Trophy shops, gift engravers and small sign workshops need a benchtop CNC engraving machine, run from a PC, that marks flat plates as well as cups, glasses and pens. One person changes from plates to round work several times a day, by hand. Work comes in awkward shapes, so the machine must also grip it directly and turn it to an angle. The machine stands on an open bench among metal and plastic chips and runs up to eight hours a day. Moving parts may overhang the bench. Two people carry it in.

It must take the shops' existing engraving cutters, with 4.36 mm shanks, 140 and 165 mm long. It connects by an IEC mains lead and USB. About 200 machines will be made a year.

| Target or limit | Value |
|---|---|
| Engraving area on plates | at least 225 x 180 mm |
| Plate thickness | up to 15 mm |
| Cup and glass mouths | 20 to 95 mm |
| Pens | 12 mm diameter |
| Work gripped directly | up to 300 mm long |
| Work turned to an angle | up to 90° each way |
| Mass of work | 5 kg |
| Sideways force at the cutter | 20 N |
| Hand torque on the clamping control | 5 N m |
| Feed | at least 50 mm/s |
| Smallest move | 0.01 mm or finer |
| Repeatability of a line | 0.1 mm |
| Cutter speed | at least 12,000 rpm |
| Depth setting | steps of 0.05 mm or finer |
| Uneven surface followed | 3 mm |
| Width over all travel, work holder straight | at most 500 mm |
| Height | at most 600 mm |
| Standing base | fits a bench 600 mm deep |
| Mass | at most 45 kg |
| Electrical rating | 230 V, 150 W |
| Emergency stop | stops every motor |
| Works cost | under 2,000 euros |

---

**1. What the loads ask for**

The cut itself is light: 20 N sideways. Three other cases set the sizes.
- On a 95 mm cup, 20 N at the rim needs 20 x 0.0475 = 0.95 N m.
- Full hand torque on the clamp strains the work holder far more than any cut.
- Work, holder and table together weigh about 17 kg by estimate, and something has to carry them.

**2. The work moves in Y, the tool in X and Z**

- Moving the table both ways loses on width: 225 of travel, 225 of table and two 47 mm uprights make 544 mm, over the limit of 500.
- Moving the tool both ways needs overhead Y rails of about 180 + 96 = 276 mm, with the X axis riding on them.
- With a plinth moving in Y under a fixed portal, the uprights are only 137 mm deep.

The strokes are 254 mm in X, 203 in Y and 40 in Z.

The Y rails hang under the plinth, and their blocks stand on risers. The middle of the blocks therefore stays 17 mm from the tool line, and the rails face away from the chips. At the front stop the 17 kg lies about 124 mm ahead of the risers: 21 N m, which together with the weight itself puts roughly 230 N on each front block.

**3. Screws and steppers**

A belt with a 40 mm turn moves 40/1,600 = 0.025 mm a microstep, which is too coarse. A screw of 8 mm lead gives 0.005 mm. Open-loop steppers serve the cost aim better than servos, and one NEMA 23 type drives all four axes. I count on 0.3 N m from it while running.

| Axis | Needs | Has |
|---|---|---|
| X | 20 N cut + 3.5 kg x 1 m/s² = 23.5 N | 2π x 0.3 x 0.5 / 0.008 = 118 N |
| Y | 20 N + 17 kg x 1 m/s² = 37 N | 118 N |
| Z | surface pressure, about 19 N | 2π x 0.3 x 0.3 / 0.002 = 283 N |
| Rotary | 0.95 N m | 0.3 x 10 x 0.7 = 2.1 N m |

The Z screw is about 30% efficient, so the head does not sink when power is off. X and Y take their thrust in shimmed pairs of 626 bearings.

**4. A portal that lets the vice swing**

The uprights are 6061 plate, dowelled to a 10 mm deck. The vice's tail sweeps a radius of 243 mm, and a solid upright would have its front corner 230 mm from the swivel. I pocket the inner side and leave an 18 mm outer web, which moves that corner out to 250 mm. Pockets 7 mm deep under the deck save about 1.2 kg.

**5. A head that feels the surface**

A direct spindle would turn at the motor's 7,000 rpm. A round belt from a 40.5 mm pitch diameter to one of 20 mm gives about 14,000 rpm, and leaves the shaft hollow so that cutters drop in from above. The motor stays on the carriage, and the belt walks along a long drum as Z moves.

The Z nut sits in a sleeve that can sink 4 mm against a spring, so a plastic nose rides on uneven work. The depth ring has 30 clicks on a 0.75 mm pitch: 0.025 mm each.

At the lowest position a cut along X with the long cutter acts 134 mm below the carriage arm: 2.7 N m, or 74 N on each of two M5 screws 36 mm apart. A milled seat with 0.04 mm play over the arm's 46 mm width keeps the head plumb within 0.05°.

**6. One vice for plates, odd shapes and cups**

Two jaws close together on a left- and right-hand screw. They grip a lift-out table or the work itself, or hold a pair of cones. The opening runs from 0 to 334 mm.

- **Beam.** With about 39% thread efficiency, 5 N m gives 2π x 5 x 0.39 / 0.006 = 2.0 kN. This acts 115 mm above the screw and bends the beam with 235 N m. In C45 steel (I about 28,000 mm⁴) each jaw leans 235,000 x 112 / (210,000 x 28,000) = 0.0045 rad, or 0.5 mm at its top with the table in, and 0.7 mm on work 300 mm long. Aluminium would lean three times as far.
- **Swivel.** One hand on the 30 mm crank pushes 167 N sideways, 324 mm from the pivot: 54 N m. An index pin 68 mm out takes 0.8 kN, about 40 MPa of shear in its 5 mm section. It also bends across the 3 mm scale disc: 0.8 kN x 4 mm over 12.3 mm³ is 260 MPa, about the yield point of 303 steel, so the clamp lever has to be tightened as well and the pin must grow to 6 mm (150 MPa). It sets 0° and 90° each way; a clamp lever holds other angles, but its grip against 54 N m has to be worked out, so until then the jaws are tightened before the swing.
- **Rotary axis.** A motor coupled directly gives 0.3 N m, too little. A 10:1 worm fits inside the rear jaw, with the motor lying sideways.
- **Cones.** The drive cone takes mouths of 16 to 108 mm. The sprung tail presses with 74 to 148 N. Half of a 5 kg job on a 120° cone needs 25 x 1.73 = 43 N to stay seated. With the cut and the nose's pressure at the same end it is 48 x 1.73 = 83 N, so heavy work needs the tail pressed in beyond its lightest setting.

**7. Making 200 a year**

- **Milled 6061:** deck, uprights, X beam, brace, the head's plates and the jaws. No moulds or dies are needed; pockets get cutter-sized corners, and mating holes are drilled in jigs.
- **Laser-cut, folded sheet:** console, panel, covers, skirts and trough, mostly 1.5 mm steel with 1.5 mm bends.
- **Turned parts:** spindle, sleeve, rings, cones and shafts. Related diameters share a set-up where they can.
- **Hood:** vacuum-formed ABS with 5.6° draft. An injection tool for a 426 mm shell would weigh on the cost of so few machines.
- **Bought:** motors, rails, screws with nuts, worm set, bearings, couplings, belt, supply, keypad and stop switch.

**8. Leads that must move**

The head's flat cables lie in a groove of the rear brace and roll in a 24 mm radius loop behind the carriage. The rotary lead has two loops: 380 mm for Y, then 560 mm for swivel and jaw. Clips on the plinth separate them, so neither motion uses the other's slack.

**9. Assembly and service**

1. Fit inlet, fan and controls to the shell, then screw on the dowelled deck.
2. Hang the Y drive under the deck on its dowels; add the chip trough.
3. Build the plinth upside down with rails, blocks and risers, then bolt it down.
4. Fit the right upright, slide in the X beam with its carriage, and close with the left upright and brace.
5. Build the head on the carriage arm, from plate to rail, slide, spindle and motors; lay its leads along the brace and fit the hood.
6. Fit the swivel post, then the finished vice.
7. Plug in the leads with the bottom panel lying beside the base, then close it.
8. Clamp in the table.

The head cover hangs on pins and magnets. It lifts off by hand for cutter changes and pressure setting.

**10. Check against the brief**

| Target | Verdict |
|---|---|
| Area | met: 254 x 203 mm with the vice straight |
| Plate thickness | met: 19 mm over the mat |
| Mouths 20 to 95 mm | met by the cones; work under 44 mm diameter needs the long cutter without the nose, brought in from the side because its raised tip is below the cones' rims |
| 12 mm pens | met in reach, with the long cutter: its tip comes down to 235 mm, and the pen's top is at 244 mm |
| Direct grip | met: 334 mm |
| 90° each way | met with the plinth at the front and the jaws up to about 310 mm open, beyond which the rotary motor's box would touch an upright; with the table in, the free Y stroke falls to 127 mm at 90° one way and 124 mm the other, and to about 14 mm at 45°; with 300 mm work it can fall to about 53 mm at 90° |
| 5 kg work | to be tested; the sums above leave room in drives and cones |
| 20 N at the cutter | drives and screws met; tip deflection to be tested |
| 5 N m by hand | beam met, at about 95 MPa and at most 3 x 88 = 264 MPa beside its screw holes, below C45's 305 MPa yield point; jaws, gibs, index pin and the handwheel's single M4 set screw to be tested; that screw's flat loads a plastic thread with at least 5 / 0.0019 = 2.6 kN, so the hub needs a cross pin; jaw tops lean 0.5 to 0.7 mm |
| Feed | met in X and Y: 60 mm/s; around work under 32 mm in diameter 30 rpm would give less than 50 mm/s (19 mm/s on a 12 mm pen), so for thin work the rotary axis turns at up to 60 x 50 / (π x 12) = 80 rpm; a pen then asks 20 x 0.006 / (10 x 0.7) = 0.017 N m of the motor, whose torque at 800 rpm is to be tested |
| Smallest move | met in X and Y: 0.005 mm; around work over about 50 mm in diameter 1,600 microsteps a turn would be too coarse (π x 95 / 16,000 = 0.019 mm on a 95 mm cup), so the rotary driver is set to 6,400, which gives π x 95 / 64,000 = 0.005 mm and leaves room for cups wider than their mouths; whether the worm follows them has to be tested |
| Repeatability | to be tested |
| Cutter speed | met: 14,000 rpm |
| Depth steps | met: 0.025 mm |
| Surface following | met: 4 mm |
| Width | met: 442 mm with the head at its right stop |
| Height | met: 511 mm |
| Base depth | met: 503 mm; the rotary lead needs about 300 mm free behind |
| Mass | to be weighed; estimated at 37 kg with steel beam and loose cones, above my own budget of 32.5 kg; hand grips for two carriers have to be added |
| 230 V, 150 W | not shown yet, as it rests on a limit in the controller: the connected load is about 136 W on the 24 V side, and at a usual supply efficiency of 88% that would be 136 / 0.88 = 155 W from the mains, so the controller holds the 24 V side to 150 x 0.88 = 132 W, at a small cost in motor torque; mains draw to be tested, and the limit set by it, since 132 W leaves nothing to spare |
| Emergency stop | one contact cuts motor power, a second disables all five drives; to be tested |
| Works cost | not costed, which quotes must settle before release; served by one stepper type, open-loop drives, folded sheet and the formed hood |
| Change by hand | met for table and cones, without tools; the long cutter takes a 17 mm spanner and a hex key, so it needs its own knob and a spindle lock |
| Cutters, IEC lead, USB | met: 4.4 mm bore, open at the top for both lengths; C14 inlet and USB B opening |
| Chips | the trough shields the electrics, but the fan draws in bench air and needs a filter |
| Eight hours a day | life of belt, nuts and moving leads, and motor heat, to be worked out and tested |

These weak spots all stay open; the buyer has still to be asked about the first two, and the last two must be cured:
- Without encoders, a stalled axis loses its place unnoticed. The controller must check its count at the home switches, or the motors need encoders.
- The four-start worm can be driven backwards, so round work is free when power is cut. Holding it takes a brake on the worm.
- If cup and cone grip with a friction of only 0.2, a 20 N cut needs about 87 N from the tail, more than its lightest setting. The tail needs a mark at 2 mm of travel, for about 104 N.
- The plinth passes the uprights with 5 mm to spare. That is a crushing point, and only labels mark it. Pressure-sensitive edges must cut motor power there and at the uprights' rear posts, which the table passes with 6 mm. They must leave room for the leads in the right upright and let the vice's tail, which clears the uprights by only 7 mm, still swing past; how far the plinth then runs on has to be tested.
- The cutter has no enclosure. It needs a clear guard on the head, whose room over jaws and cones has to be worked out; guard and head cover, which hides the belt, both need switches that stop every motor when they are opened. The model that follows has neither the pressure-sensitive edges nor the guard and the two switches, and it can't be released without them.

design.py (build123d, millimetres) builds the pieces and their assembly, and ends with product, the parts list, where each made piece names the folder of its shop programs. Its other words: bodies: what moves as one, the first standing still; joins: how the copies of a body hold; joints: a tree, each at 0 in the pose drawn; after: joints that move first; holds_by: the pair that keeps a setting, or hand, or load; loose: taken away before the rest moves; stops: copies that meet at the end of a range; couples: gears, screws, belts and cables; springs: their two ends; cables: drawn only; order: each copy with the way it comes from, and how far; show: about six seconds of the product at work; beside: lies by the product; bends: pressed aside as the other moves; in_place: wound, tied or threaded where it sits; carries: the load of its use; yearly: how many are made in a year; spec: the ratings, loads, sizes and flows of such a product; drives: what moves each axis; tools: tool points with their payload; unit: two parts of one bought reducer or screw. Part 1 of 5:

FILE: design.py
import math
from functools import cache

from build123d import *


UP, DOWN, LEFT, RIGHT, FRONT, BACK = (0, 0, 1), (0, 0, -1), (-1, 0, 0), (1, 0, 0), (0, -1, 0), (0, 1, 0)
SIDES = (-1, 1)
CUT = Mode.SUBTRACT

# ---------------------------------------------------------------- shop standards
PITCH = {3: 0.5, 4: 0.7, 5: 0.8, 6: 1.0, 8: 1.25}
CLEAR = {3: 3.4, 4: 4.5, 5: 5.5, 6: 6.6, 8: 9.0}
COUNTERBORE = {3: 6.5, 4: 8.0, 5: 9.5}
SINK = {3: 3.4, 4: 4.4, 5: 5.4}  # depth of a counterbore that hides the head
CLINCH = {3: (4.2, 6.3, 1.5), 4: (5.4, 7.9, 2), 5: (6.4, 8.7, 2)}  # self-clinching nuts: hole, body, height
WASHER_T = 1.6  # ISO 7089, M6 and M8
LOCK_D, LOCK_T = {3: (3.2, 5.5), 4: (4.3, 7), 5: (5.3, 9)}, {3: 0.45, 4: 0.5, 5: 0.6}  # ribbed lock washers, Schnorr S, under screws with a short grip
LOCK_SINK = SINK[5] + LOCK_T[5]  # hides an M5 head with its lock washer
SHEET, BEND_R = 1.5, 1.5
FOLD = SHEET + BEND_R
PLATE = 10
LEAD_IN = 0.4
PRESS = 0.02  # a seat is so much smaller than the pin or bush that is pressed into it
RING_PRESS = 0.01  # and so much smaller than a bearing's outer ring
SLIP = 0.02  # a reamed hole is so much larger than the pin that slides in it
DATUM_D, DATUM_L, DATUM_PROUD = 4, 8, 2.5  # dowels; a master rail is pushed against two of them
SEAT_PLAY = 0.04  # of a block in the milled seat that locates it
JOURNAL = 0.006  # k5: a shaft is so much larger than the inner ring that is pressed on to it
BUMPER = 3
FINE = 0.75  # pitch of the depth ring and the nose retainer

# ---------------------------------------------------------------- bought units
NEMA_SIZE, NEMA_PITCH, NEMA_PILOT, NEMA_SHAFT = 56.4, 47.14, 38.1, 6.35  # NEMA 23 face
NEMA_FLANGE, NEMA_STACK, NEMA_LENGTH, NEMA_NOSE, NEMA_FLAT = 5, 32, 42, 20.6, 2.7
NEMA_SEAT, BLDC_SEAT = 38.2, 25.1
NEMA_HOLES = [(u * NEMA_PITCH / 2, v * NEMA_PITCH / 2) for u in SIDES for v in SIDES]
BLDC_D, BLDC_PILOT, BLDC_SHAFT, BLDC_NOSE, BLDC_FLAT = 57, 25, 8, 25, 3.5
BLDC_BELL, BLDC_STACK, BLDC_LENGTH = 12, 46, 69
MGN15 = dict(w=15, h=10, pitch=40, top=16, gap=4, block_w=32, block_l=42, body_l=27, across=25, along=20)
MGN12 = dict(w=12, h=8, pitch=25, top=13, gap=3, block_w=27, block_l=45, body_l=32, across=20, along=20)
RAIL_SINK = 4.5
B626, B688, B6000, B6002 = (6, 19, 6, 10.2), (8, 16, 5, 10.6), (10, 26, 8, 15.1), (15, 32, 9, 20.4)  # bore, outside, width, inner ring
SEAT_SHOULDER = 16  # behind a 626
RETAINER_SCREWS, RETAINER_T = 14, 3
PROUD = 0.2  # of a 626 over its seat, so that the retainer clamps it; in a pair, the shim against which the locknut preloads them
E_GROOVE, E_CLIP_T, E_STUB = 5, 0.7, 2.5  # DIN 6799 5, and the shaft's end past the bearing
COUPLING_D, COUPLING_L, SCREW_END_D = 19, 25, 5
COUPLING_GAP = 6  # from a motor's face
COUPLING_SCREWS = [(6.2, 2, COUPLING_GAP + z) for z in (3.8, COUPLING_L - 3.8)]  # under their heads
KEY_GROOVE, KEY_GROOVE_DEPTH = 7, 3.5  # in a motor's plate, for the key of the coupling's first screw
SCREW_D, SCREW_LEAD, Z_SCREW_D, Z_LEAD = 10, 8, 8, 2
NUT_D, NUT_BODY, NUT_FLANGE, NUT_SCREWS, NUT_RECESS = 16, 14, 6, 13, 8
SENSOR_W, SENSOR_H, SENSOR_L, SENSOR_HOLE = 8, 7, 23, 12
P_CLIP_D, P_CLIP_REACH = 7.2, 9  # its 4.8 bore squeezes the 5 mm lead
FLAG_IN = 3  # at home a steel screw head stands so far in from its switch's tip, 1 off the face

# ---------------------------------------------------------------- base
BASE_W, BASE_D = 400, 450
FOOT_H, DECK_Z = 8, 78
DECK_TOP = DECK_Z + PLATE
CONSOLE_REACH, CONSOLE_SLOPE = 53, 47
CONSOLE_DROP = CONSOLE_REACH * math.tan(math.radians(CONSOLE_SLOPE))
WALL_X = BASE_W / 2 - SHEET
PANEL_LIP, PANEL_SCREW_Z = 11.5, 6.5
DECK_SCREWS = [(s * 183, y) for s in SIDES for y in (20, 170)]
DECK_POCKETS, DECK_POCKET_DEPTH = [((42, 168), (15, 205)), ((42, 95), (225, 380))], 7  # on each side, clear of risers and Y drive
FEET_X, FEET_Y = 178, (-32, 428)
FEET = [(s * FEET_X, y) for s in SIDES for y in FEET_Y]
PANEL_SCREWS = ([((x, -CONSOLE_REACH), FRONT) for x in (-176, 0, 176)]
                + [((s * BASE_W / 2, y), (s, 0, 0)) for s in SIDES for y in (120, FEET_Y[1])]
                + [((s * FEET_X, BASE_D), BACK) for s in SIDES])  # two lie beside each rear foot
STOP_X, STOP_HOLE, STOP_DISC = -158, 22.3, 60
BADGE_X, KEYPAD_X, KEYPAD_DOWN, CONSOLE_MID = -74, 80, 41, 39  # down: along the slope from the deck
KEYPAD_W, KEYPAD_H, KEY_SIZE, KEY_PITCH = 195, 56, 16, 19.6
KEYPAD_SLOT, KEYPAD_TAIL_W = (38, 8), 33  # the slot passes a 13-way JST XH plug, 34.8 x 5.7
KEY_GROUPS = (-27, 55)  # middles of the function keys and the movement keys
LABEL_W, LABEL_L, LABEL_T, LABEL_X = 40, 56, 0.25, 178
REAR_Z, INLET_X, INLET_PITCH, VENT_X = 48, -150, 58, -65  # rear wall
FAN_Y, FAN_PITCH = 361, 40  # in the right wall, blowing in over the stepper drivers
VENT_SLOTS = [(7 * (k - 2.5), length) for k, length in enumerate((22, 36, 42, 42, 36, 22))]
REAR_SCREWS = [(INLET_X + s * INLET_PITCH / 2, REAR_Z) for s in SIDES]
FAN_SCREWS = [(FAN_Y + u * FAN_PITCH / 2, REAR_Z + v * FAN_PITCH / 2) for u in SIDES for v in SIDES]
EARTH_REAR, EARTH_FLOOR, EARTH_DECK = (-105, 45), (-110, 385), (-90, 400)
SUPPLY_AT, SUPPLY_SIZE, SUPPLY_PITCH = (-125, 260), (97, 159, 30), 78
BOARD_AT, BOARD_W, BOARD_L, BOARD_T, STANDOFF = (115, 377), 150, 140, 1.6, 12
BOARD_HOLES = [(x, y) for x in (-70, 0, 70) for y in (-61, 61)]
BOARD_Z = FOOT_H + STANDOFF
PLUGS = {"supply": (-56, -61), "stop": (-34, -63), "keypad": (30, -63), "fan": (-67, 40), "USB": (-45, 62),
         "Y motor": (1, -36), "Y home": (-67, 22), "rotary": (66, -42), "X motor": (66, -16), "Z motor": (66, 10),
         "spindle": (66, 42), "X home": (14, 63), "Z home": (30, 63), "slide": (48, 63)}
DRIVER_SIDES = {"Y motor": 1, "rotary": -1, "X motor": -1, "Z motor": -1}  # of their plugs
DRIVERS = {name: (PLUGS[name][0] + 16 * side, PLUGS[name][1]) for name, side in DRIVER_SIDES.items()}

# ---------------------------------------------------------------- uprights, hood and X axis
GAP_X, UPRIGHT_Y, UPRIGHT_TOP = 153, 313, 399
UPRIGHT_W, UPRIGHT_D, UPRIGHT_H = BASE_W / 2 - GAP_X, BASE_D - UPRIGHT_Y, UPRIGHT_TOP - DECK_TOP
WEB, UPRIGHT_FOOT, UPRIGHT_BAY, POST = 18, 40, 228, 12
TRUSS_Y, TRUSS_Z, TRUSS_BAR = (18, 113), (56, 216), 14
UPRIGHT_BOLTS = [(x, y) for x in (13, 35) for y in (15, 89)]
UPRIGHT_PINS, UPRIGHT_PIN_D = [(24, 32), (24, 72)], 6  # pressed into the deck, a slip fit in the uprights
LOOM_HOLE, LOOM_D, LOOM_POCKET, P_CLIP = (14, 111), 20, 26, (88, 220)
HOOD_W, HOOD_Y, HOOD_Z, HOOD_DRAFT, HOOD_WALL, HOOD_R = 426, (300, 468), (326, 407), 5.6, 2.5, 8
HOOD_SCREWS, HOOD_HOLE = [(s * 184, y) for s in SIDES for y in (326, 441)], 5
SLOT_W, SLOT_TOP, SLOT_R = 363, 378, 3
FASCIA_W, FASCIA_H, FASCIA_D, FASCIA_T, FASCIA_SCREW_Y = 362, 32, 12.5, 2, 308
FASCIA_SCREWS = (-143, 0, 143)
FASCIA_BADGE_X = 131
X_TRAVEL, X_Y, X_Z = 254, 366, 370  # the screw's axis
BEAM_T, BEAM_TOP, BEAM_Y = 12, 340, (302.5, 446)
BEAM_SCREWS, BRACE_SCREWS, BRACE_H = (320, 354, 388), (348, 364), 52
BRACE_Y = BEAM_Y[1] - PLATE / 2
X_RAIL, X_RAIL_Y, X_RAIL_HOLES = 304, 38, [MGN15["pitch"] * (k - 3.5) for k in range(8)]
X_DATUMS = [(s * 120, -X_RAIL_Y - (MGN15["w"] + DATUM_D) / 2) for s in SIDES]  # before the front rail
X_MOTOR_WALL, X_SEAT = 6, 22  # from the uprights' inner faces
CARRIAGE_W, CARRIAGE_X, CARRIAGE_Z = 46, -X_TRAVEL / 2, BEAM_TOP + MGN15["top"]
CARRIAGE_WING, CARRIAGE_BACK, CARRIAGE_HUMP, ARM_Z, ARM_SCREWS = 9, 57, 39, (5, 20), 18
X_BUMPER_Z = CARRIAGE_Z + 10
X_FLAG = (17, CARRIAGE_BACK, CARRIAGE_WING / 2)
X_SENSOR = (CARRIAGE_X + X_FLAG[0] + FLAG_IN, BRACE_Y - PLATE / 2, CARRIAGE_Z + X_FLAG[2])
X_LEAD_HOLE = (425, 348)
RIBBON_T, LOOM_W, LOOM_T, LOOM_Z, LANE = 1, 18, 2, 380.5, 4.4  # the head's flat cables lie two deep
RIBBON_COVER_L, RIBBON_COVER_H, RIBBON_SCREWS, RIBBON_SCREW_DROP = 130, 23, (9, 121), 13
CLIP_AT, CLIP_SCREWS, CLIP_H, HUMP_Y = (8, 16), 12, 6, 22

# ---------------------------------------------------------------- head; places are from the spindle's axis
TOOL_X, TOOL_Y, Z_TRAVEL, FLOAT = -114, 248, 40, 4
Z_AXIS, MOTOR_AXIS = (-40, 20), (59, 14)
HEAD_X, HEAD_STEP_X, HEAD_PLATE_Y, ARM_SEAT = (-68, 87.5), 32, 39, 1.5
HEAD_PLATE_Z, HEAD_STEP_Z, SHELF_Z = 323, 371, 432
SHELF_TOP = SHELF_Z + PLATE
SHELF_SCREWS, SHELF_FRONT, HATCH_X, HATCH_LEDGE = (-54, -25, 41, 72), -15, (-9, 28), 2
FOOT_SCREWS, FOOT_T, FOOT_X, FOOT_FRONT = (-49, -31), 8, (-16, 24), -14
FLOOR_T, FLOOR_SCREWS, FLOOR_RELIEF = 3, (-62, 14), 1  # the floor seats on the head plate's foot, and its upper tread stands clear
COVER_Y, COVER_Z, COVER_STEP, COVER_R = -26, (317, 438), (34, HEAD_STEP_Z), 14.5
COVER_PINS, COVER_MAGNETS = [(0, 335), (0, 418), (1, 385)], [(0, 376), (1, 415)]  # side, height
COVER_PLAY, COVER_LIFT, PIN_D, PIN_L, PIN_PROUD, MAGNET_D, MAGNET_H = 0.2, 3.5, 3, 8, 2, 6, 3
Z_RAIL, Z_RAIL_Z, Z_RAIL_HOLES = 100, 376, (-45, -20, 5, 30)
Z_DATUMS = [(-(MGN12["w"] + DATUM_D) / 2, Z_RAIL_Z + s * 40) for s in SIDES]
Z_BLOCK_Z, SLIDE_T, SLIDE_X, SLIDE_H, SLIDE_FINGER, LEAD_GROOVE = 400, 8, (-17, 24), 48, 8, (6, 5, 22)
SLIDE_Y = HEAD_PLATE_Y - MGN12["top"] - SLIDE_T
SLIDE_LIP, BELT_RELIEF, BELT_RELIEF_X, BELT_RELIEF_Z, CLAMP_DOWELS = 2, 3, (6, 17), 32, [(-5, 4), (5, 16)]
CLAMP_Z, CLAMP_H, CLAMP_ARM, CLAMP_FRONT, CLAMP_RIGHT = 366, 20, 12, -22, 20
CLAMP_SCREWS, PINCH_Y, SLIT, BOSS_R = 12, -16.5, 2, 16.5
LASER_AT, LASER_D, Z_BUMPER_AT = (-23, -2), 6, (-22, 13)
SLEEVE_D, SLEEVE_THREAD, SLEEVE_Z, SLEEVE_L, Z_NUT_D, Z_NUT_FLANGE, Z_NUT_SCREWS = 16, 27, 364, 38, 12, 4, 9.5
SLEEVE_BORE, SLEEVE_SHANK, KEY_SLOT, KEY_PIN_Z = 9, 22, 4.1, CLAMP_Z + CLAMP_ARM / 2
SPRING_WIRE, SPRING_D, SPRING_FITTED, SPRING_FREE, SPRING_COILS = 1.5, 31.5, 13, 22, 2
ADJUSTER_D, ADJUSTER_H = 34, 7
SURFACE_SENSOR_Z, Z_FLAG, Z_LEAD_HOLE = 417, (19, 390), 426
Z_SENSOR = (Z_FLAG[0], Z_FLAG[1] - FLAG_IN)
SPINDLE_Z, HOUSING_D, HOUSING_L, HOUSING_THREAD, HOUSING_BORE, WAVE = 320, 22, 86, 20, 13, 0.8
SHAFT_L, SHAFT_COLLAR, SHAFT_FLAT, CUTTER_D, CUTTER_BORE, CUTTER_L = 96, 8, 3.6, 4.36, 4.4, 140  # 11/64 in cutter shank
LONG_CUTTER_L = 165  # the standard 6 1/2 in; set 25 further out, without the nose, it reaches down to the rotary axis
SHAFT_GUIDE, SHAFT_BORE = 43, 4.8  # the cutter is guided below this height and clear above it
SHAFT_WAIST, SHAFT_JOURNAL = 7.8, 8  # diameter between the journals, and their length
PULLEY_L, PULLEY_D, PULLEY_ROOT, PULLEY_SET, BELT_D, BELT_Z = 19, 20, 17.5, 4.5, 2.5, 419
PULLEY_HUB, PULLEY_FLATS, PULLEY_RIM, PULLEY_FLANGE = 7.5, 17, 27, 1.5
DRUM_D, DRUM_RIM, DRUM_Z, DRUM_L, DRUM_HUB, DRUM_SET, DRUM_HOLLOW = 38, 45, 373, 58, 20, 55, (32, 40)
KNOB_D, KNOB_H, KNOB_STEM, SPACER_D, SPACER_BORE = 14, 8, 8.5, 10.5, 8.05
RING_D, RING_CLICKS, RING_THREAD, FLUTE_D, FLUTE_AT, FLUTE_L = 26, 30, 18, 2, 13.5, 7
RING_BORE, RING_FLOOR, RETAINER_D, RETAINER_LIP, NOSE_D, NOSE_BORES, NOSE_FLOOR = 12, -2.3, 24, 1, 11, (3, 6), 1.5
NOSE_DROP, POINTER_T, POINTER_Z, POINTER_SCREWS = 20, 0.8, 326, (371, 381)
POINTER_W, POINTER_TIP = 10, 2
POINTER_ROOT, POINTER_SET, POINTER_FREE = 38, 2, 1.5  # height of the root bend, its degrees as fitted, and how many more when free

# ---------------------------------------------------------------- Y axis and plinth
Y_TRAVEL, Y_Z = 203, 48
Y_MOTOR_Y, Y_BEARING_Y, Y_BEARING_T, Y_END_T, Y_BLOCK_W, Y_BLOCK_DROP, Y_BLOCK_SCREWS = 116, 160, 16, 12, 48, 16, 16
Y_BRACKET_W, Y_BLOCK_DOWELS = 60, 7  # two dowels set the motor bracket and each bearing block in line under the deck
HANGER_Y, HANGER_L, BLADE, HANGER_SCREWS = Y_BEARING_Y + Y_BEARING_T + BUMPER, 32, 12, (8, 24)
Y_END_Y = HANGER_Y + HANGER_L + Y_TRAVEL + BUMPER
Y_MOUNTS = (Y_MOTOR_Y + PLATE / 2, Y_BEARING_Y + Y_BEARING_T / 2, Y_END_Y + Y_END_T / 2)
TROUGH_SCREWS, Y_BUMPER_Z, HANGER_W, Y_FLAG = 14, Y_Z + 23, 44, (17, 16, 17)
Y_SENSOR = (Y_FLAG[0] - FLAG_IN, HANGER_Y + Y_FLAG[1])
SWIVEL_Y, PLINTH_Z = 141, 118
PLINTH_TOP = PLINTH_Z + PLATE
PLINTH_W, PLINTH_Y, NOTCH_W, NOTCH_Y = 296, (-133, 175), 210, 137  # from the swivel
BIGHT_X, BIGHT_Y, BIGHT_R = 28, (106, 130), 18  # the rotary lead turns back under the vice's swing, between two P-clips at the plinth's rear edge
PLINTH_CLIPS = [(BIGHT_X + s * (BIGHT_R - P_CLIP_REACH), BIGHT_Y[1]) for s in SIDES]
SKIRT_X, SKIRT_FRONT, SKIRT_MID, SKIRT_L, SKIRT_H, SKIRT_FLANGE = 147, -132, 22, 304, 28, 16
SKIRT_EDGE = (10, 7)  # front, sides: there the screws' heads pass beside the rail blocks
SKIRT_HOLES = ((-80, 80), (-130, 0, 130))  # front, sides
SKIRT_SCREWS = ([(x, SKIRT_FRONT + SKIRT_EDGE[0]) for x in SKIRT_HOLES[0]]
                + [(s * (SKIRT_X - SKIRT_EDGE[1]), SKIRT_MID + y) for s in SIDES for y in SKIRT_HOLES[1]])
Y_RAIL, Y_RAIL_X, Y_RAIL_Y, Y_RAIL_HOLES = 300, 122, 23, X_RAIL_HOLES
Y_DATUMS = [(Y_RAIL_X - (MGN15["w"] + DATUM_D) / 2, Y_RAIL_Y + s * 120) for s in SIDES]  # beside the right rail
RISER_Y, RISER_W, RISER_L, RISER_LIP, RISER_DOWELS, Y_BLOCK_SPAN = 265, 40, 92, 3, 41, 54
RISER_H = PLINTH_Z - MGN15["top"] - DECK_TOP

# ---------------------------------------------------------------- swivel, vice and table
SCALE_D, SCALE_T, TURNTABLE_D, TURNTABLE_T, SWING = 184, 3, 150, 2, 90
POST_D, POST_H, POST_SPIGOT, POST_GROOVE, LOCK_Z = 48, 18, 16, 43, 141
POST_SCREWS = [(14 * math.cos(math.radians(a)), 14 * math.sin(math.radians(a))) for a in (30, 150, 270)]
STOP_PIN_R, STOP_PIN_D, STOP_GROOVE = 31, 8, 5
INDEX_AT, INDEX_D, INDEX_L, INDEX_HEAD, INDEX_MARK = (40, 55), 5, 13, (10, 8), (11, 0.4)  # the mark's length and depth
INDEX_HOLES = [tuple((Rot(0, 0, a) * Pos(*INDEX_AT)).position)[:2] for a in (-SWING, 0, SWING)]
PEDESTAL_Z, PEDESTAL_W, PEDESTAL_L, PEDESTAL_H = PLINTH_TOP + SCALE_T, 104, 90, 18
PEDESTAL_SCREWS = [(u * 21, v * 37) for u in SIDES for v in SIDES]
VICE_Z, VICE_W, VICE_H, VICE_Y, VICE_CHANNEL, VICE_FLOOR = 147, 62, 20, (-112, 372), 26, 3
DOVETAIL = math.tan(math.radians(30))
VICE_SCREW_Z, VICE_SCREW_D, VICE_LEAD, VICE_JOURNAL = 159, 12, 3, 8
END_T, END_SCREWS, COLLAR_L = 8, (21, 7), 8
JAW_W, JAW_H, JAW_Z, JAW_GAP, JAW_STEP, JAW_ROOF = 90, 120, 159, 224, 6, 8
JAW_Y = [SWIVEL_Y + s * JAW_GAP / 2 for s in SIDES]
FRONT_JAW_T, FRONT_JAW_FOOT, JAW_TOE, JAW_KNEE = 31, 86, 16, 64
POCKET_W, POCKET_Z, POCKET_BACK, POCKET_R, JAW_BORE = 67, (18, 106), 19, 8.5, 18
REAR_JAW_T, JIG_PITCH, JIG_Y, JIG_PROUD, JIG_HOLE, ROTARY_THREAD = 64, 60, 21, 7, 5.02, 13
VICE_NUT_Y, VICE_NUT_W, VICE_NUT_L, VICE_NUT_TOP = (-47, 32), 24, 28, 15  # from each jaw's face and underside
GIB_Y, GIB_L, GIB_T, GIB_PITCH, GIB_Z, GIB_SEAT, GIB_SEAT_W = (-43, 32), 62, 3.5, 12.5, 4.5, 31.6, 6
GIB_SCREWS = [k * GIB_PITCH for k in (-2, -1, 1, 2)]  # the star knob stands between them
JAW_GROOVE = (-VICE_W / 2 - GIB_T, VICE_W / 2 + 0.05)  # the dovetail's corners
ROTARY_Z, WORM_Y, WORM_DROP, WORM_RATIO, WORM_SET_X, WHEEL_SET_Y = 79, 34, 30, 10, (16, 33), 44  # gearing
WORM_Z, WORM_SOCKET, WORM_FLAT, ROTARY_FLAT = ROTARY_Z - WORM_DROP, 23.5, 3.5, 4.5
GEARBOX_W, GEARBOX_Z, GEARBOX_WALL = 50, (36, 104), 18
GEAR_COVER_SCREWS = [(s * 30, z) for s in SIDES for z in (42, 98)]
SOCKET_SUNK, SOCKET_COLLAR, SOCKET_SEAT, SOCKET_D, SOCKET_L, DRIVE_PIN_R = 0.5, 31.5, 5.5, 10, 18, 12  # the rotary spindle's nose, from the jaw's face
CONE_SLOPE = math.tan(math.radians(30))  # both cones: 120 deg
CONE_D, CONE_TIP, CONE_HUB, CONE_RIM, CONE_SHANK = 110, 16, 3, 4, 36
CONE_L = CONE_HUB + CONE_RIM + (CONE_D - CONE_TIP) / 2 * CONE_SLOPE
TAIL_D, TAIL_MOUTH, TAIL_HUB, TAIL_FIT, TAIL_RIM, TAIL_COLLAR, TAIL_TRAVEL = 104, 98, 26, 12, 5, 2, 5
TAIL_L = TAIL_FIT + (TAIL_MOUTH - B6000[0]) / 2 * CONE_SLOPE
TAIL_WIRE, TAIL_SPRING_D, TAIL_FITTED, TAIL_FREE, TAIL_COILS = 2, 16, 21, 26, 4  # 74 to 148 N
TAIL_BEARING = -TAIL_COLLAR - TAIL_FITTED  # the front bearing's face, from the back of the cone
TAIL_END = TAIL_BEARING - 2 * B6000[2]
TAIL_BODY_D, TAIL_BODY_L, TAIL_SPIGOT, TAIL_BORE, TAIL_RELIEF = 32, 21, 18, 13, (22, 2)
CONE_AT, TAIL_AT, LONG_CUTTER_Y = (125, 520), (0, 530), 470  # where they lie behind the machine while the table is in
BOX_W, BOX_H, BOX_SPACER, BOX_CABLE = 63, 66, 65, 55
WHEEL_Y, WHEEL_D, WHEEL_ANGLE, WHEEL_SET, CRANK = -122, 80, 207, 6, 30
JAW_OPEN = JAW_Y[0] - FRONT_JAW_FOOT - VICE_Y[0]
JAW_SHUT = JAW_GAP / 2
TABLE_W, TABLE_L, TABLE_Z, TABLE_CHAMFER = 294, JAW_GAP + 2 * JAW_STEP, JAW_Z + JAW_H - PLATE, 1
TABLE_CHANNEL, TABLE_PLAY = 2, 0.1  # the channel under the table straddles both jaws
MAT_W, MAT_L, MAT_T = 253, 220, 2
RULE_W, RULE_L, RULE_T, RULE_SCREWS, TICK = 15, 226, 3, (-95, 95), 0.3
RULE_X = TOOL_X - RULE_W / 2


# ================================================================ modelling features
def facing(point, way=UP, across=None):
    """A place whose z axis points along way."""
    return Location(Plane(origin=point, z_dir=way, x_dir=across or (UP if abs(way[0]) > 0.9 else RIGHT)))


def on_console(x, down, out=0):
    """A place on the sloping console, from the deck's front edge."""
    return Rot(CONSOLE_SLOPE, 0, 0) * Pos(x, -down, out)


def rect(u, v, r=0):
    """The corners of a rectangle between limits; a single number is a centred width."""
    (u0, u1), (v0, v1) = (w if isinstance(w, (tuple, list)) else (-w / 2, w / 2) for w in (u, v))
    return [(u0, v0, r), (u1, v0, r), (u1, v1, r), (u0, v1, r)]


def outline(plane, corners, edge=fillet):
    """A sketch through corners (u, v) or (u, v, size of the round or chamfer there)."""
    with BuildSketch(plane) as sketch:
        Polygon(*[c[:2] for c in corners], align=None)
        for u, v, *size in corners:
            if size and size[0]:
                edge(sketch.vertices().sort_by_distance((u, v, 0))[0], size[0])
    return sketch.sketch


def pad(axis, span, corners, mode=Mode.ADD):
    """Extrudes an outline along X (corners in y, z), Y (in x, z) or Z (in x, y) over span."""
    low, high = sorted(span) if isinstance(span, (tuple, list)) else (-span / 2, span / 2)
    plane = {"X": Plane.YZ.offset(low), "Y": Plane.XZ.offset(-high), "Z": Plane.XY.offset(low)}[axis]
    extrude(outline(plane, corners), amount=high - low, dir=plane.z_dir, mode=mode)


def turned(corners, mode=Mode.ADD):
    """Revolves a profile of (diameter, z) or (diameter, z, chamfer) about Z."""
    revolve(outline(Plane.XZ, [(c[0] / 2, *c[1:]) for c in corners], chamfer), Axis.Z, mode=mode)


def folded(line, t=SHEET, radii=None):
    """The section of a bent sheet that lies on the left of line."""
    points = [Vector(*p) for p in line]
    ways = [(b - a).normalized() for a, b in zip(points, points[1:])]
    near, far = [], []
    for k, point in enumerate(points):
        a, b = ways[max(k - 1, 0)], ways[min(k, len(ways) - 1)]
        across = Vector(-a.Y - b.Y, a.X + b.X) * (t / (1 + a.dot(b)))
        r = (radii[k - 1] if radii else BEND_R) if 0 < k < len(ways) else 0
        outer = a.cross(b).Z > 0
        near.append((point.X, point.Y, r and r + t * outer))
        far.append((point.X + across.X, point.Y + across.Y, r and r + t * (not outer)))
    return near + far[::-1]


def drilled(points, way, d, depth, lead=0, mode=CUT):
    """Round holes that open toward way, with a lead-in chamfer if asked."""
    with Locations(*[facing(p, way) for p in points]):
        Cylinder(d / 2, depth, align=(Align.CENTER, Align.CENTER, Align.MAX), mode=mode)
        if lead:
            Cone(d / 2, d / 2 + lead, lead, align=(Align.CENTER, Align.CENTER, Align.MAX), mode=mode)


def tapped(points, way, m, depth, through=False):
    """Threads at their major diameter; a blind one has its tapping hole below."""
    drilled(points, way, m, depth)
    if not through:
        drilled(points, way, m - PITCH[m], depth + 2 * PITCH[m])


def counterbored(points, way, m, depth, sink=None):
    drilled(points, way, CLEAR[m], depth)
    drilled(points, way, COUNTERBORE[m], sink or SINK[m])


def countersunk(points, way, m, depth):
    drilled(points, way, CLEAR[m], depth, lead=(2.24 * m - CLEAR[m]) / 2)  # ISO 10642 head


def bearing_seat(point, way, bearing, count, depth, shoulder=SEAT_SHOULDER, press=0):
    drilled([point], way, shoulder, depth)
    drilled([point], way, bearing[1] - press, count * bearing[2], LEAD_IN)


def datum_holes(points, way, proud=DATUM_PROUD):
    """Blind holes for pressed dowels that stand so far proud."""
    drilled(points, way, DATUM_D - PRESS, DATUM_L - proud + 1)


def key_groove(x):
    """The limits of the groove that leads a key to a coupling's first screw, on a motor's axis at x."""
    return [x + COUPLING_SCREWS[0][0] + s * KEY_GROOVE / 2 for s in SIDES]


def block_holes(guide):
    """The four screws of a rail block: across the rail, along it."""
    return [(u * guide["across"] / 2, v * guide["along"] / 2) for u in SIDES for v in SIDES]


# ================================================================ base
def make_console_shell():
    """Origin: the middle of the deck's front edge, on the shell's top."""
    half, height, flat = BASE_W / 2, DECK_Z - FOOT_H, BASE_W / 2 - FOLD
    knee = FOLD * math.tan(math.radians(CONSOLE_SLOPE / 2))
    section = folded([(BASE_D, -height), (BASE_D, 0), (0, 0), (-CONSOLE_REACH, -CONSOLE_DROP), (-CONSOLE_REACH, -height)])
    ends = (knee + 2, BASE_D - FOLD - 2)
    relief = [tuple(on_console(0, 7, out).position)[1:] for out in (1, -2.5)]
    with BuildPart() as shell:
        pad("X", 2 * WALL_X - 0.4, section)
        for s in SIDES:
            pad("X", (s * flat, s * half), [relief[0], (0, 2), (BASE_D + 1, 2), (BASE_D + 1, -5), (0, -5), relief[1]], CUT)
        pad("Y", ends, folded([(half, -FOLD - 2), (half, 0), (-half, 0), (-half, -FOLD - 2)]))
        for s in SIDES:
            pad("X", (s * WALL_X, s * half), [(-5 / math.tan(math.radians(CONSOLE_SLOPE)), -5), (-CONSOLE_REACH, -CONSOLE_DROP, 3),
                                              (-CONSOLE_REACH, -height), (BASE_D, -height), (BASE_D, -5)])
        pad("Z", (-SHEET, 0), rect(300, (35, BASE_D - 14), 10), CUT)
        drilled([(x, y, 0) for x, y in DECK_SCREWS], UP, CLINCH[5][0], SHEET)
        drilled([(s * (GAP_X + x), UPRIGHT_Y + y, 0) for s in SIDES for x, y in UPRIGHT_BOLTS], UP, 7, SHEET)
        drilled([(GAP_X + LOOM_HOLE[0], UPRIGHT_Y + LOOM_HOLE[1], 0)], UP, LOOM_D + 4, SHEET)
        for (x, y), way in PANEL_SCREWS:
            drilled([(x, y, PANEL_SCREW_Z - height)], way, CLEAR[3], SHEET)
        with Locations(on_console(STOP_X, CONSOLE_MID)):
            Cylinder(STOP_HOLE / 2, 4, mode=CUT)
        with Locations(on_console(KEYPAD_X, KEYPAD_DOWN)):
            Box(*KEYPAD_SLOT, 4, mode=CUT)  # the keypad's tail
        rear = (BASE_D - SHEET, BASE_D)
        level = REAR_Z - DECK_Z
        pad("Y", rear, rect((INLET_X - 24.2, INLET_X + 24.2), (level - 14.2, level + 14.2), 1), CUT)  # IEC C14 module
        for axis, wall, middle in (("X", (WALL_X, half), FAN_Y), ("Y", rear, VENT_X)):  # air in and out
            for u, length in VENT_SLOTS:
                pad(axis, wall, rect((middle + u - 2.2, middle + u + 2.2), (level - length / 2, level + length / 2), 2), CUT)
        usb_x, usb_z = BOARD_AT[0] + PLUGS["USB"][0], BOARD_Z + BOARD_T - DECK_Z
        pad("Y", rear, rect((usb_x - 7.5, usb_x + 7.5), (usb_z - 1, usb_z + 12.5), 1), CUT)  # USB B
        drilled([(x, BASE_D, z - DECK_Z) for x, z in REAR_SCREWS], BACK, CLINCH[3][0], SHEET)
        drilled([(half, y, z - DECK_Z) for y, z in FAN_SCREWS], RIGHT, CLEAR[3], SHEET)
        drilled([(EARTH_REAR[0], BASE_D, EARTH_REAR[1] - DECK_Z)], BACK, 4, SHEET)
    return shell.part


def make_bottom_panel():
    """Origin: on the underside, below the deck's front edge"""
    front, back = SHEET - CONSOLE_REACH, BASE_D - SHEET
    with BuildPart() as panel:
        pad("X", 2 * (WALL_X - FOLD - 2), folded([(front, PANEL_LIP), (front, 0), (back, 0), (back, PANEL_LIP)]))
        pad("Y", (front + FOLD + 2, back - FOLD - 2), folded([(-WALL_X, PANEL_LIP), (-WALL_X, 0), (WALL_X, 0), (WALL_X, PANEL_LIP)]))
        for (x, y), way in PANEL_SCREWS:
            drilled([(x, y, PANEL_SCREW_Z)], way, CLINCH[3][0], 2 * SHEET + 0.1)
        drilled([(x, y, SHEET) for x, y in FEET], UP, CLINCH[4][0], SHEET)
        drilled([(BOARD_AT[0] + x, BOARD_AT[1] + y, SHEET) for x, y in BOARD_HOLES], UP, CLINCH[3][0], SHEET)
        drilled([(SUPPLY_AT[0], SUPPLY_AT[1] + s * SUPPLY_PITCH / 2, SHEET) for s in SIDES], UP, CLEAR[3], SHEET)
        drilled([(*EARTH_FLOOR, SHEET)], UP, 4, SHEET)
        with BuildSketch():  # air outlet
            with Locations((BOARD_AT[0], 260)), GridLocations(11, 1, 11, 1):
                SlotOverall(60, 4, rotation=90)
        extrude(amount=SHEET, mode=CUT)
    return panel.part


def make_deck():
    """Origin: the middle of the front edge, on the underside."""
    with BuildPart() as deck:
        pad("Z", (0, PLATE), rect(BASE_W, (0, BASE_D), 1))
        with BuildSketch():  # the hanger's slot
            with Locations((0, HANGER_Y + (HANGER_L + Y_TRAVEL) / 2)):
                SlotCenterToCenter(HANGER_L + Y_TRAVEL, BLADE + 2, rotation=90)
        extrude(amount=PLATE, mode=CUT)
        for s in SIDES:
            for across, along in DECK_POCKETS:
                pad("Z", (0, DECK_POCKET_DEPTH), rect(sorted(s * x for x in across), along, 12), CUT)
        datum_holes([(s * Y_BLOCK_DOWELS, y, 0) for y in Y_MOUNTS for s in SIDES], DOWN, DATUM_L / 2)  # in line for the Y drive
        datum_holes([(Y_RAIL_X, RISER_Y + s * RISER_DOWELS, PLATE) for s in SIDES], UP, DATUM_L / 2)
        countersunk([(x, y, PLATE) for x, y in DECK_SCREWS], UP, 5, PLATE)
        drilled([(s * (GAP_X + x), UPRIGHT_Y + y, PLATE) for s in SIDES for x, y in UPRIGHT_BOLTS], UP, CLEAR[6], PLATE)
        drilled([(s * (GAP_X + x), UPRIGHT_Y + y, PLATE) for s in SIDES for x, y in UPRIGHT_PINS], UP, UPRIGHT_PIN_D - PRESS, PLATE)
        drilled([(GAP_X + LOOM_HOLE[0], UPRIGHT_Y + LOOM_HOLE[1], PLATE)], UP, LOOM_D, PLATE)
        drilled([(u * Y_RAIL_X, RISER_Y + v * Y_BLOCK_SPAN / 2, PLATE) for u in SIDES for v in SIDES], UP, CLEAR[5], PLATE)
        counterbored([(s * Y_BLOCK_SCREWS, y, PLATE) for s in SIDES for y in Y_MOUNTS], UP, 5, PLATE, LOCK_SINK)
        tapped([(Y_SENSOR[0] + SENSOR_HOLE, Y_SENSOR[1], PLATE)], UP, 3, PLATE, through=True)
        tapped([(*EARTH_DECK, 0)], DOWN, 4, 6.5)
    return deck.part


def make_main_board():
    """Origin: the middle of the underside"""
    with BuildPart() as board:
        pad("Z", (0, BOARD_T), rect(BOARD_W, BOARD_L))
        drilled([(x, y, BOARD_T) for x, y in BOARD_HOLES], UP, 3.2, BOARD_T)
    return board.part


def oval_badge(length, height):
    with BuildPart() as badge:
        with BuildSketch():
            Ellipse(length / 2, height / 2)
        extrude(amount=SHEET)
    return badge.part


def make_console_badge():
    return oval_badge(62, 26)


def make_fascia_badge():
    return oval_badge(52, 21)


def make_warning_label():
    with BuildPart() as label:
        pad("Z", (0, LABEL_T), rect(LABEL_W, LABEL_L, 2))
    return label.part


# ================================================================ uprights, hood and X axis
def upright_frame(s):
    """What both uprights share, for the side s. Origin: the inner front corner of the foot."""
    out, bay = s * UPRIGHT_W, s * (UPRIGHT_W - WEB)
    (y0, y1), (z0, z1) = TRUSS_Y, TRUSS_Z
    ym, zm = (y0 + y1) / 2, (z0 + z1) / 2
    slant = math.atan2(z1 - z0, y1 - y0)
    dy, dz = TRUSS_BAR / 2 / math.sin(slant), TRUSS_BAR / 2 / math.cos(slant)
    pad("X", (0, out), rect((0, UPRIGHT_D), (0, UPRIGHT_H)))
    pad("X", (0, bay), rect((-20, UPRIGHT_D - POST), (UPRIGHT_FOOT, UPRIGHT_BAY), POCKET_R), CUT)
    for y, k in ((y0, -1), (y1, 1)):
        pad("X", (bay, out), [(y, z0 + dz, 5.5), (ym + k * dy, zm, 5.5), (y, z1 - dz, 5.5)], CUT)
    for z, k in ((z0, -1), (z1, 1)):
        pad("X", (bay, out), [(y0 + dy, z, 5.5), (y1 - dy, z, 5.5), (ym, zm + k * dz, 5.5)], CUT)
    tapped([(s * x, y, 0) for x, y in UPRIGHT_BOLTS], DOWN, 6, 16)
    drilled([(s * x, y, 0) for x, y in UPRIGHT_PINS], DOWN, UPRIGHT_PIN_D + SLIP, 10, LEAD_IN)
    cross = [(y, BEAM_TOP - BEAM_T / 2) for y in BEAM_SCREWS] + [(BRACE_Y, z) for z in BRACE_SCREWS]
    counterbored([(out, y - UPRIGHT_Y, z - DECK_TOP) for y, z in cross], (s, 0, 0), 5, UPRIGHT_W, UPRIGHT_W - 20)
    tapped([(x - s * GAP_X, y - UPRIGHT_Y, UPRIGHT_H) for x, y in HOOD_SCREWS if x * s > 0], UP, 4, 9)


def make_left_upright():
    y, z = X_Y - UPRIGHT_Y, X_Z - DECK_TOP
    with BuildPart() as upright:
        upright_frame(-1)
        pad("X", (-X_MOTOR_WALL, -UPRIGHT_W), rect((y - 30, y + 67), (z - 29.5, z + 50), 8.5), CUT)  # motor pocket
        drilled([(-X_MOTOR_WALL, y, z)], LEFT, NEMA_SEAT, X_MOTOR_WALL, LEAD_IN)
        tapped([(-X_MOTOR_WALL, y + u, z + v) for u, v in NEMA_HOLES], LEFT, 4, X_MOTOR_WALL, through=True)
        drilled([(-X_MOTOR_WALL, X_LEAD_HOLE[0] - UPRIGHT_Y, X_LEAD_HOLE[1] - DECK_TOP)], LEFT, 10, X_MOTOR_WALL)
    return upright.part


def make_right_upright():
    y, z = X_Y - UPRIGHT_Y, X_Z - DECK_TOP
    with BuildPart() as upright:
        upright_frame(1)
        pad("X", (X_SEAT, UPRIGHT_W), rect((y - 23, y + 23), (z - 16, z + 16), 5.5), CUT)  # bearing pocket
        bearing_seat((X_SEAT, y, z), RIGHT, B626, 2, X_SEAT)
        tapped([(X_SEAT, y + s * RETAINER_SCREWS, z) for s in SIDES], RIGHT, 3, 8)
        pad("X", (0, LOOM_POCKET), rect((LOOM_HOLE[1] - 11, LOOM_HOLE[1] + 11), (z - 26, z + 22), 5.5), CUT)  # the loom's way out
        drilled([(*LOOM_HOLE, 0)], DOWN, LOOM_D, UPRIGHT_FOOT + POCKET_R)
        drilled([(*LOOM_HOLE, UPRIGHT_H)], UP, LOOM_D, UPRIGHT_H - UPRIGHT_BAY + POCKET_R)
        tapped([(UPRIGHT_W - WEB, *P_CLIP)], LEFT, 3, 7)
    return upright.part


def make_x_beam():
    """Origin: on top, under the middle of the screw"""
    with BuildPart() as beam:
        pad("Z", (-BEAM_T, 0), rect(2 * GAP_X, [y - X_Y for y in BEAM_Y]))
        tapped([(x, s * X_RAIL_Y, 0) for s in SIDES for x in X_RAIL_HOLES], UP, 3, 7)
        datum_holes([(x, y, 0) for x, y in X_DATUMS], UP)
        tapped([(x, FASCIA_SCREW_Y - X_Y, 0) for x in FASCIA_SCREWS], UP, 4, BEAM_T, through=True)
        for s in SIDES:
            tapped([(s * GAP_X, y - X_Y, -BEAM_T / 2) for y in BEAM_SCREWS], (s, 0, 0), 5, 12)
    return beam.part


def make_rear_brace():
    """Origin: the middle of its lower edge"""
    with BuildPart() as brace:
        pad("Y", PLATE, rect(2 * GAP_X, (0, BRACE_H)))
        pad("Y", (-PLATE / 2, LOOM_T - PLATE / 2), rect(BASE_W, [LOOM_Z - BEAM_TOP + s * (LOOM_W + 1) / 2 for s in SIDES]), CUT)  # the flat cables roll in it
        tapped([(x, -PLATE / 2, LOOM_Z - RIBBON_SCREW_DROP - BEAM_TOP) for x in RIBBON_SCREWS], FRONT, 3, PLATE, through=True)
        tapped([(X_SENSOR[0] - SENSOR_HOLE, -PLATE / 2, X_SENSOR[2] - BEAM_TOP)], FRONT, 3, PLATE, through=True)
        for s in SIDES:
            tapped([(s * GAP_X, 0, z - BEAM_TOP) for z in BRACE_SCREWS], (s, 0, 0), 5, 12)
    return brace.part


def make_ribbon_cover():
    """Holds the fixed run of the flat cables in the brace's groove. Origin: the middle of its left edge, on the brace."""
    with BuildPart() as cover:
        pad("Y", (-SHEET, 0), rect((0, RIBBON_COVER_L), RIBBON_COVER_H, 2))
        for x in RIBBON_SCREWS:
            pad("Y", (-SHEET, 0), rect((x - 4.5, x + 4.5), (-RIBBON_SCREW_DROP - 4.5, 0), 4))
        drilled([(x, -SHEET, -RIBBON_SCREW_DROP) for x in RIBBON_SCREWS], FRONT, CLEAR[3], SHEET)
    return cover.part


def make_fascia():
    """Origin: the middle of its lower front edge."""
    with BuildPart() as fascia:
        pad("X", FASCIA_W, [(0, 0), (FASCIA_D, 0), (FASCIA_D, FASCIA_T), (FASCIA_T, FASCIA_T), (FASCIA_T, FASCIA_H), (0, FASCIA_H)])
        drilled([(x, FASCIA_SCREW_Y - HOOD_Y[0], 0) for x in FASCIA_SCREWS], DOWN, CLEAR[4], FASCIA_T)
    return fascia.part


def hood_form(inset, below=0):
    """The hood's drafted body with its four screw dimples, inset from the outer skin."""
    height, middle, slope = HOOD_Z[1] - HOOD_Z[0], sum(HOOD_Y) / 2, math.tan(math.radians(HOOD_DRAFT))
    floor, top = UPRIGHT_TOP + HOOD_WALL - HOOD_Z[0] - inset, height - inset
    with BuildPart() as form:
        with BuildSketch(Plane.XY.offset(-below)):
            Rectangle(HOOD_W + 2 * (below * slope - inset), HOOD_Y[1] - HOOD_Y[0] + 2 * (below * slope - inset))
        extrude(amount=top + below, taper=HOOD_DRAFT)
        fillet(form.edges().filter_by(lambda e: e.center().Z > 1), HOOD_R - inset)
        with Locations(*[(x, y - middle, floor) for x, y in HOOD_SCREWS]):
            Cone(5 + inset * 0.65, 5 + inset * 0.65 + 0.45 * (top - floor), top - floor, align=(Align.CENTER, Align.CENTER, Align.MIN), mode=CUT)
        fillet([wire.edge() for wire in form.faces().filter_by(Plane.XY).sort_by(Axis.Z)[-1].inner_wires()], HOOD_WALL + 1 - inset)
    return form.part


def make_hood():
    """Origin: the middle of its rim."""
    outer, inner, middle = hood_form(0), hood_form(HOOD_WALL, 1), sum(HOOD_Y) / 2
    with BuildPart() as hood:
        add(outer)
        add(inner, mode=CUT)
        pad("Y", (HOOD_Y[0] - middle - 1, HOOD_Y[0] - middle + 15), rect(SLOT_W, (-10, SLOT_TOP - HOOD_Z[0]), SLOT_R), CUT)
        drilled([(x, y - middle, HOOD_Z[1] - HOOD_Z[0]) for x, y in HOOD_SCREWS], UP, HOOD_HOLE, 12)
    return hood.part

def make_x_carriage():
    """Origin: on the underside, under the screw"""
    half, axis, tip = CARRIAGE_W / 2, X_Z - CARRIAGE_Z, TOOL_Y + HEAD_PLATE_Y + PLATE - ARM_SEAT - X_Y
    with BuildPart() as carriage:
        pad("X", CARRIAGE_W, [(tip, ARM_Z[0]), (-56, ARM_Z[0]), (-56, 0), (CARRIAGE_BACK, 0), (CARRIAGE_BACK, CARRIAGE_WING), (HUMP_Y, CARRIAGE_WING),
                              (HUMP_Y, CARRIAGE_HUMP), (-HUMP_Y, CARRIAGE_HUMP), (-HUMP_Y, ARM_Z[1]), (tip, ARM_Z[1])])
        pad("Z", (CARRIAGE_WING, CARRIAGE_HUMP), rect(27, (tip - 10, -17), 5.5), CUT)  # cable channel
        drilled([(v, s * X_RAIL_Y + u, CARRIAGE_WING) for s in SIDES for u, v in block_holes(MGN15)], UP, CLEAR[3], CARRIAGE_WING)
        drilled([(-half, 0, axis)], LEFT, COUPLING_D + 3, half)
        pad("X", (half - NUT_RECESS, half), rect(38, (axis - 11, axis + 11), 4.5), CUT)
        drilled([(half - NUT_RECESS, 0, axis)], RIGHT, NUT_D, half, LEAD_IN)
        tapped([(half - NUT_RECESS, s * NUT_SCREWS, axis) for s in SIDES], RIGHT, 3, 7.5)
        tapped([(s * ARM_SCREWS, tip, sum(ARM_Z) / 2) for s in SIDES], FRONT, 5, 14)
        tapped([(CLIP_AT[0] + s * CLIP_SCREWS, CLIP_AT[1], CARRIAGE_HUMP) for s in SIDES], UP, 3, 5)
        tapped([X_FLAG], BACK, 5, 9)
    return carriage.part


def make_bearing_retainer():
    with BuildPart() as retainer:
        pad("Z", (0, RETAINER_T), rect(2 * RETAINER_SCREWS + 10, 26, 4))
        drilled([(0, 0, RETAINER_T)], UP, SEAT_SHOULDER, RETAINER_T)
        drilled([(s * RETAINER_SCREWS, 0, RETAINER_T) for s in SIDES], UP, CLEAR[3], RETAINER_T)
    return retainer.part


# ================================================================ head
def make_head_plate():
    """Origin: the foot of the Z rail's centre line, on the front face"""
    top, step = SHELF_Z - HEAD_PLATE_Z, HEAD_STEP_Z + FLOOR_RELIEF - HEAD_PLATE_Z
    arm_x, arm_z = CARRIAGE_X - TOOL_X, CARRIAGE_Z + sum(ARM_Z) / 2 - HEAD_PLATE_Z
    with BuildPart() as plate:
        pad("Y", (0, PLATE), [(HEAD_X[0], 0), (HEAD_STEP_X, 0), (HEAD_STEP_X, step, 8.5), (HEAD_X[1], step), (HEAD_X[1], top), (HEAD_X[0], top)])
        pad("Y", (PLATE - ARM_SEAT, PLATE), rect([arm_x + s * (CARRIAGE_W / 2 + 6) for s in SIDES],  # the carriage's arm sits in it and sets the head plumb
                                                 [arm_z + s * (ARM_Z[1] - ARM_Z[0] + SEAT_PLAY) / 2 for s in SIDES], 5.5), CUT)
        counterbored([(arm_x + s * ARM_SCREWS, 0, arm_z) for s in SIDES], FRONT, 5, PLATE, LOCK_SINK)
        datum_holes([(x, 0, z - HEAD_PLATE_Z) for x, z in Z_DATUMS], FRONT)
        drilled([(Z_SENSOR[0], 0, Z_LEAD_HOLE - HEAD_PLATE_Z)], FRONT, 6, PLATE, LEAD_IN)
        tapped([(0, 0, Z_RAIL_Z + z - HEAD_PLATE_Z) for z in Z_RAIL_HOLES], FRONT, 3, PLATE, through=True)
        tapped([(Z_SENSOR[0], 0, Z_SENSOR[1] + SENSOR_HOLE - HEAD_PLATE_Z)], FRONT, 3, PLATE, through=True)
        tapped([(x, PLATE / 2, top) for x in SHELF_SCREWS], UP, 4, 8)
        tapped([(x, PLATE / 2, 0) for x in FOOT_SCREWS], DOWN, 4, 10)
        tapped([(x, PLATE / 2, 0) for x in FLOOR_SCREWS], DOWN, 4, 6.5)
        for places, d, depth in ((COVER_PINS, PIN_D - PRESS, PIN_L - PIN_PROUD + 1), (COVER_MAGNETS, MAGNET_D + 0.1, MAGNET_H - COVER_PLAY)):
            for side, z in places:
                drilled([(HEAD_X[side], PLATE / 2, z - HEAD_PLATE_Z)], (SIDES[side], 0, 0), d, depth)
    return plate.part


def make_motor_shelf():
    """Origin: the spindle's axis, on the underside"""
    back, (left, right), ledge = HEAD_PLATE_Y + PLATE, HATCH_X, HATCH_LEDGE + 0.3
    with BuildPart() as shelf:
        pad("Z", (0, PLATE), [(HEAD_X[0], back), (HEAD_X[0], SHELF_FRONT, 6), (left, SHELF_FRONT, 2), (left, HEAD_PLATE_Y, 5.5), (right, HEAD_PLATE_Y, 5.5),
                              (right, SHELF_FRONT, 2), (HEAD_X[1], SHELF_FRONT, 2), (HEAD_X[1], back)])
        pad("Z", (PLATE - SHEET, PLATE), rect((left - ledge, right + ledge), (COVER_Y, HEAD_PLATE_Y + ledge), 5.5), CUT)
        pad("Z", (0, KEY_GROOVE_DEPTH), rect(key_groove(Z_AXIS[0]), (SHELF_FRONT, Z_AXIS[1])), CUT)
        drilled([(*Z_AXIS, PLATE)], UP, NEMA_SEAT, PLATE, LEAD_IN)
        drilled([(*MOTOR_AXIS, PLATE)], UP, BLDC_SEAT, PLATE, LEAD_IN)
        tapped([(x + u, y + v, PLATE) for x, y in (Z_AXIS, MOTOR_AXIS) for u, v in NEMA_HOLES], UP, 4, PLATE, through=True)
        counterbored([(x, back - PLATE / 2, PLATE) for x in SHELF_SCREWS], UP, 4, PLATE)
    return shelf.part


def make_cutter_hatch():
    """Lies flush between the motors, over the belt; the cutter is drawn up through its place. Origin: the spindle's axis, on top"""
    left, right, front, back = HATCH_X[0] - HATCH_LEDGE, HATCH_X[1] + HATCH_LEDGE, COVER_Y + SHEET + 0.5, HEAD_PLATE_Y + HATCH_LEDGE
    with BuildPart() as hatch:
        pad("X", (left, right), folded([(0, 0), (front, 0), (front, -PLATE)]))
        pad("Z", (-SHEET, 0), [(left, 0), (right, 0), (right, back, 6), (left, back, 6)])
        drilled([(0, 0, 0)], UP, 8, SHEET)
        pad("Z", (-SHEET, 0), rect((11.5, 21.5), (21, back + 10), 4), CUT)  # for the slide's lead
    return hatch.part


def make_head_floor():
    """Closes the head from below, under belt, drum and screw. Origin: the spindle's axis, level with the head plate's foot"""
    left, right, front, back = HEAD_X[0] + 0.5, HEAD_X[1] - 0.5, COVER_Y + SHEET + 0.5, HEAD_PLATE_Y + PLATE
    step, top, low = COVER_STEP[0], HEAD_STEP_Z - HEAD_PLATE_Z, (-FLOOR_T, 0)
    with BuildPart() as floor:
        pad("Y", (front, HEAD_PLATE_Y - 0.5), folded([(0, -FLOOR_T), (step, -FLOOR_T), (step, top - FLOOR_T), (right, top - FLOOR_T)], FLOOR_T, [FLOOR_T] * 2))
        pad("Z", low, [(left, front, COVER_R), (step - 10, front), (step - 10, back, 2), (left, back, 2)])
        pad("Z", (top - FLOOR_T, top), [(step + 10, 0), (right, 0), (right, back, 2), (step + 10, back, 2)])
        pad("Z", low, rect([Z_AXIS[0] + x + s * 0.5 for x, s in zip(FOOT_X, SIDES)], (Z_AXIS[1] + FOOT_FRONT - 0.5, back + 10), 3), CUT)
        pad("Z", low, rect((0, CLAMP_RIGHT + 2), POINTER_W + 3, 1), CUT)  # for the pointer
        drilled([(0, 0, 0)], UP, RING_D + 3, FLOOR_T)
        drilled([(*LASER_AT, 0)], UP, LASER_D + 2, FLOOR_T)
        drilled([(x, back - PLATE / 2, 0) for x in FLOOR_SCREWS], UP, CLEAR[4], FLOOR_T)
    return floor.part


def make_z_foot():
    """Origin: the Z screw's axis, on top"""
    back = HEAD_PLATE_Y + PLATE - Z_AXIS[1]
    with BuildPart() as foot:
        pad("Z", (-FOOT_T, 0), rect(FOOT_X, (FOOT_FRONT, back), 3))
        bearing_seat((0, 0, -FOOT_T), DOWN, B626, 1, FOOT_T, press=RING_PRESS)
        counterbored([(x - Z_AXIS[0], back - PLATE / 2, -FOOT_T) for x in FOOT_SCREWS], DOWN, 4, FOOT_T)
    return foot.part


def make_slide_plate():
    """Origin: on the lower front edge, behind the spindle"""
    (left, right), finger, (width, depth, end) = SLIDE_X, SHELF_Z - BUMPER - CLAMP_Z, LEAD_GROOVE
    with BuildPart() as plate:
        pad("Y", (0, SLIDE_T), [(left, 0), (right, 0), (right, BELT_RELIEF_Z, 1), (BELT_RELIEF_X[1], BELT_RELIEF_Z, 5.5), (BELT_RELIEF_X[1], SLIDE_H, 2),
                                (left + SLIDE_FINGER, SLIDE_H, 5.5), (left + SLIDE_FINGER, finger), (left, finger)])
        pad("Y", (SLIDE_T, SLIDE_T + SLIDE_LIP), rect((left, -MGN12["block_w"] / 2), (CLAMP_H, SLIDE_H)))  # the rail block lies against it
        pad("Y", (0, BELT_RELIEF), rect((BELT_RELIEF_X[0], right + 10), (BELT_RELIEF_Z, SLIDE_H + 10), 2.5), CUT)  # a belt that lags behind the slide passes here
        pad("Y", (0, depth), rect(width, (end, finger + 10), 2.5), CUT)  # keeps the slide's lead from the belt
        counterbored([(u, 0, Z_BLOCK_Z - CLAMP_Z + v) for u, v in block_holes(MGN12)], FRONT, 3, SLIDE_T, BELT_RELIEF)
        drilled([(x, 0, z) for x, z in CLAMP_DOWELS], FRONT, DATUM_D + SLIP, SLIDE_T, LEAD_IN)
        counterbored([(s * CLAMP_SCREWS, SLIDE_T, CLAMP_H / 2) for s in SIDES], BACK, 4, SLIDE_T)
        tapped([(left, SLIDE_T / 2, SURFACE_SENSOR_Z - CLAMP_Z)], LEFT, 3, 6)
        tapped([(Z_FLAG[0], SLIDE_T, Z_FLAG[1] - CLAMP_Z)], BACK, 5, SLIDE_T, through=True)
    return plate.part


def make_surface_flag():
    """Its tab sinks off the surface switch when the nose lands; the switch is swung on its screw to set the point. Origin: the Z screw's axis, on the underside"""
    reach, top = SLIDE_X[0] - SENSOR_H - 1 - Z_AXIS[0], SURFACE_SENSOR_Z + 0.5 - SLEEVE_Z - SLEEVE_L - Z_NUT_FLANGE
    with BuildPart() as flag:
        pad("Y", (6, 14), folded([(0, 0), (reach, 0), (reach, top)]))
        pad("Z", (0, SHEET), [(-9, -14, 4), (9, -14, 4), (9, 14), (-9, 14, 4)])
        drilled([(0, 0, SHEET)], UP, Z_SCREW_D + 2, SHEET)
        drilled([(0, s * Z_NUT_SCREWS, SHEET) for s in SIDES], UP, CLEAR[3], SHEET)
    return flag.part
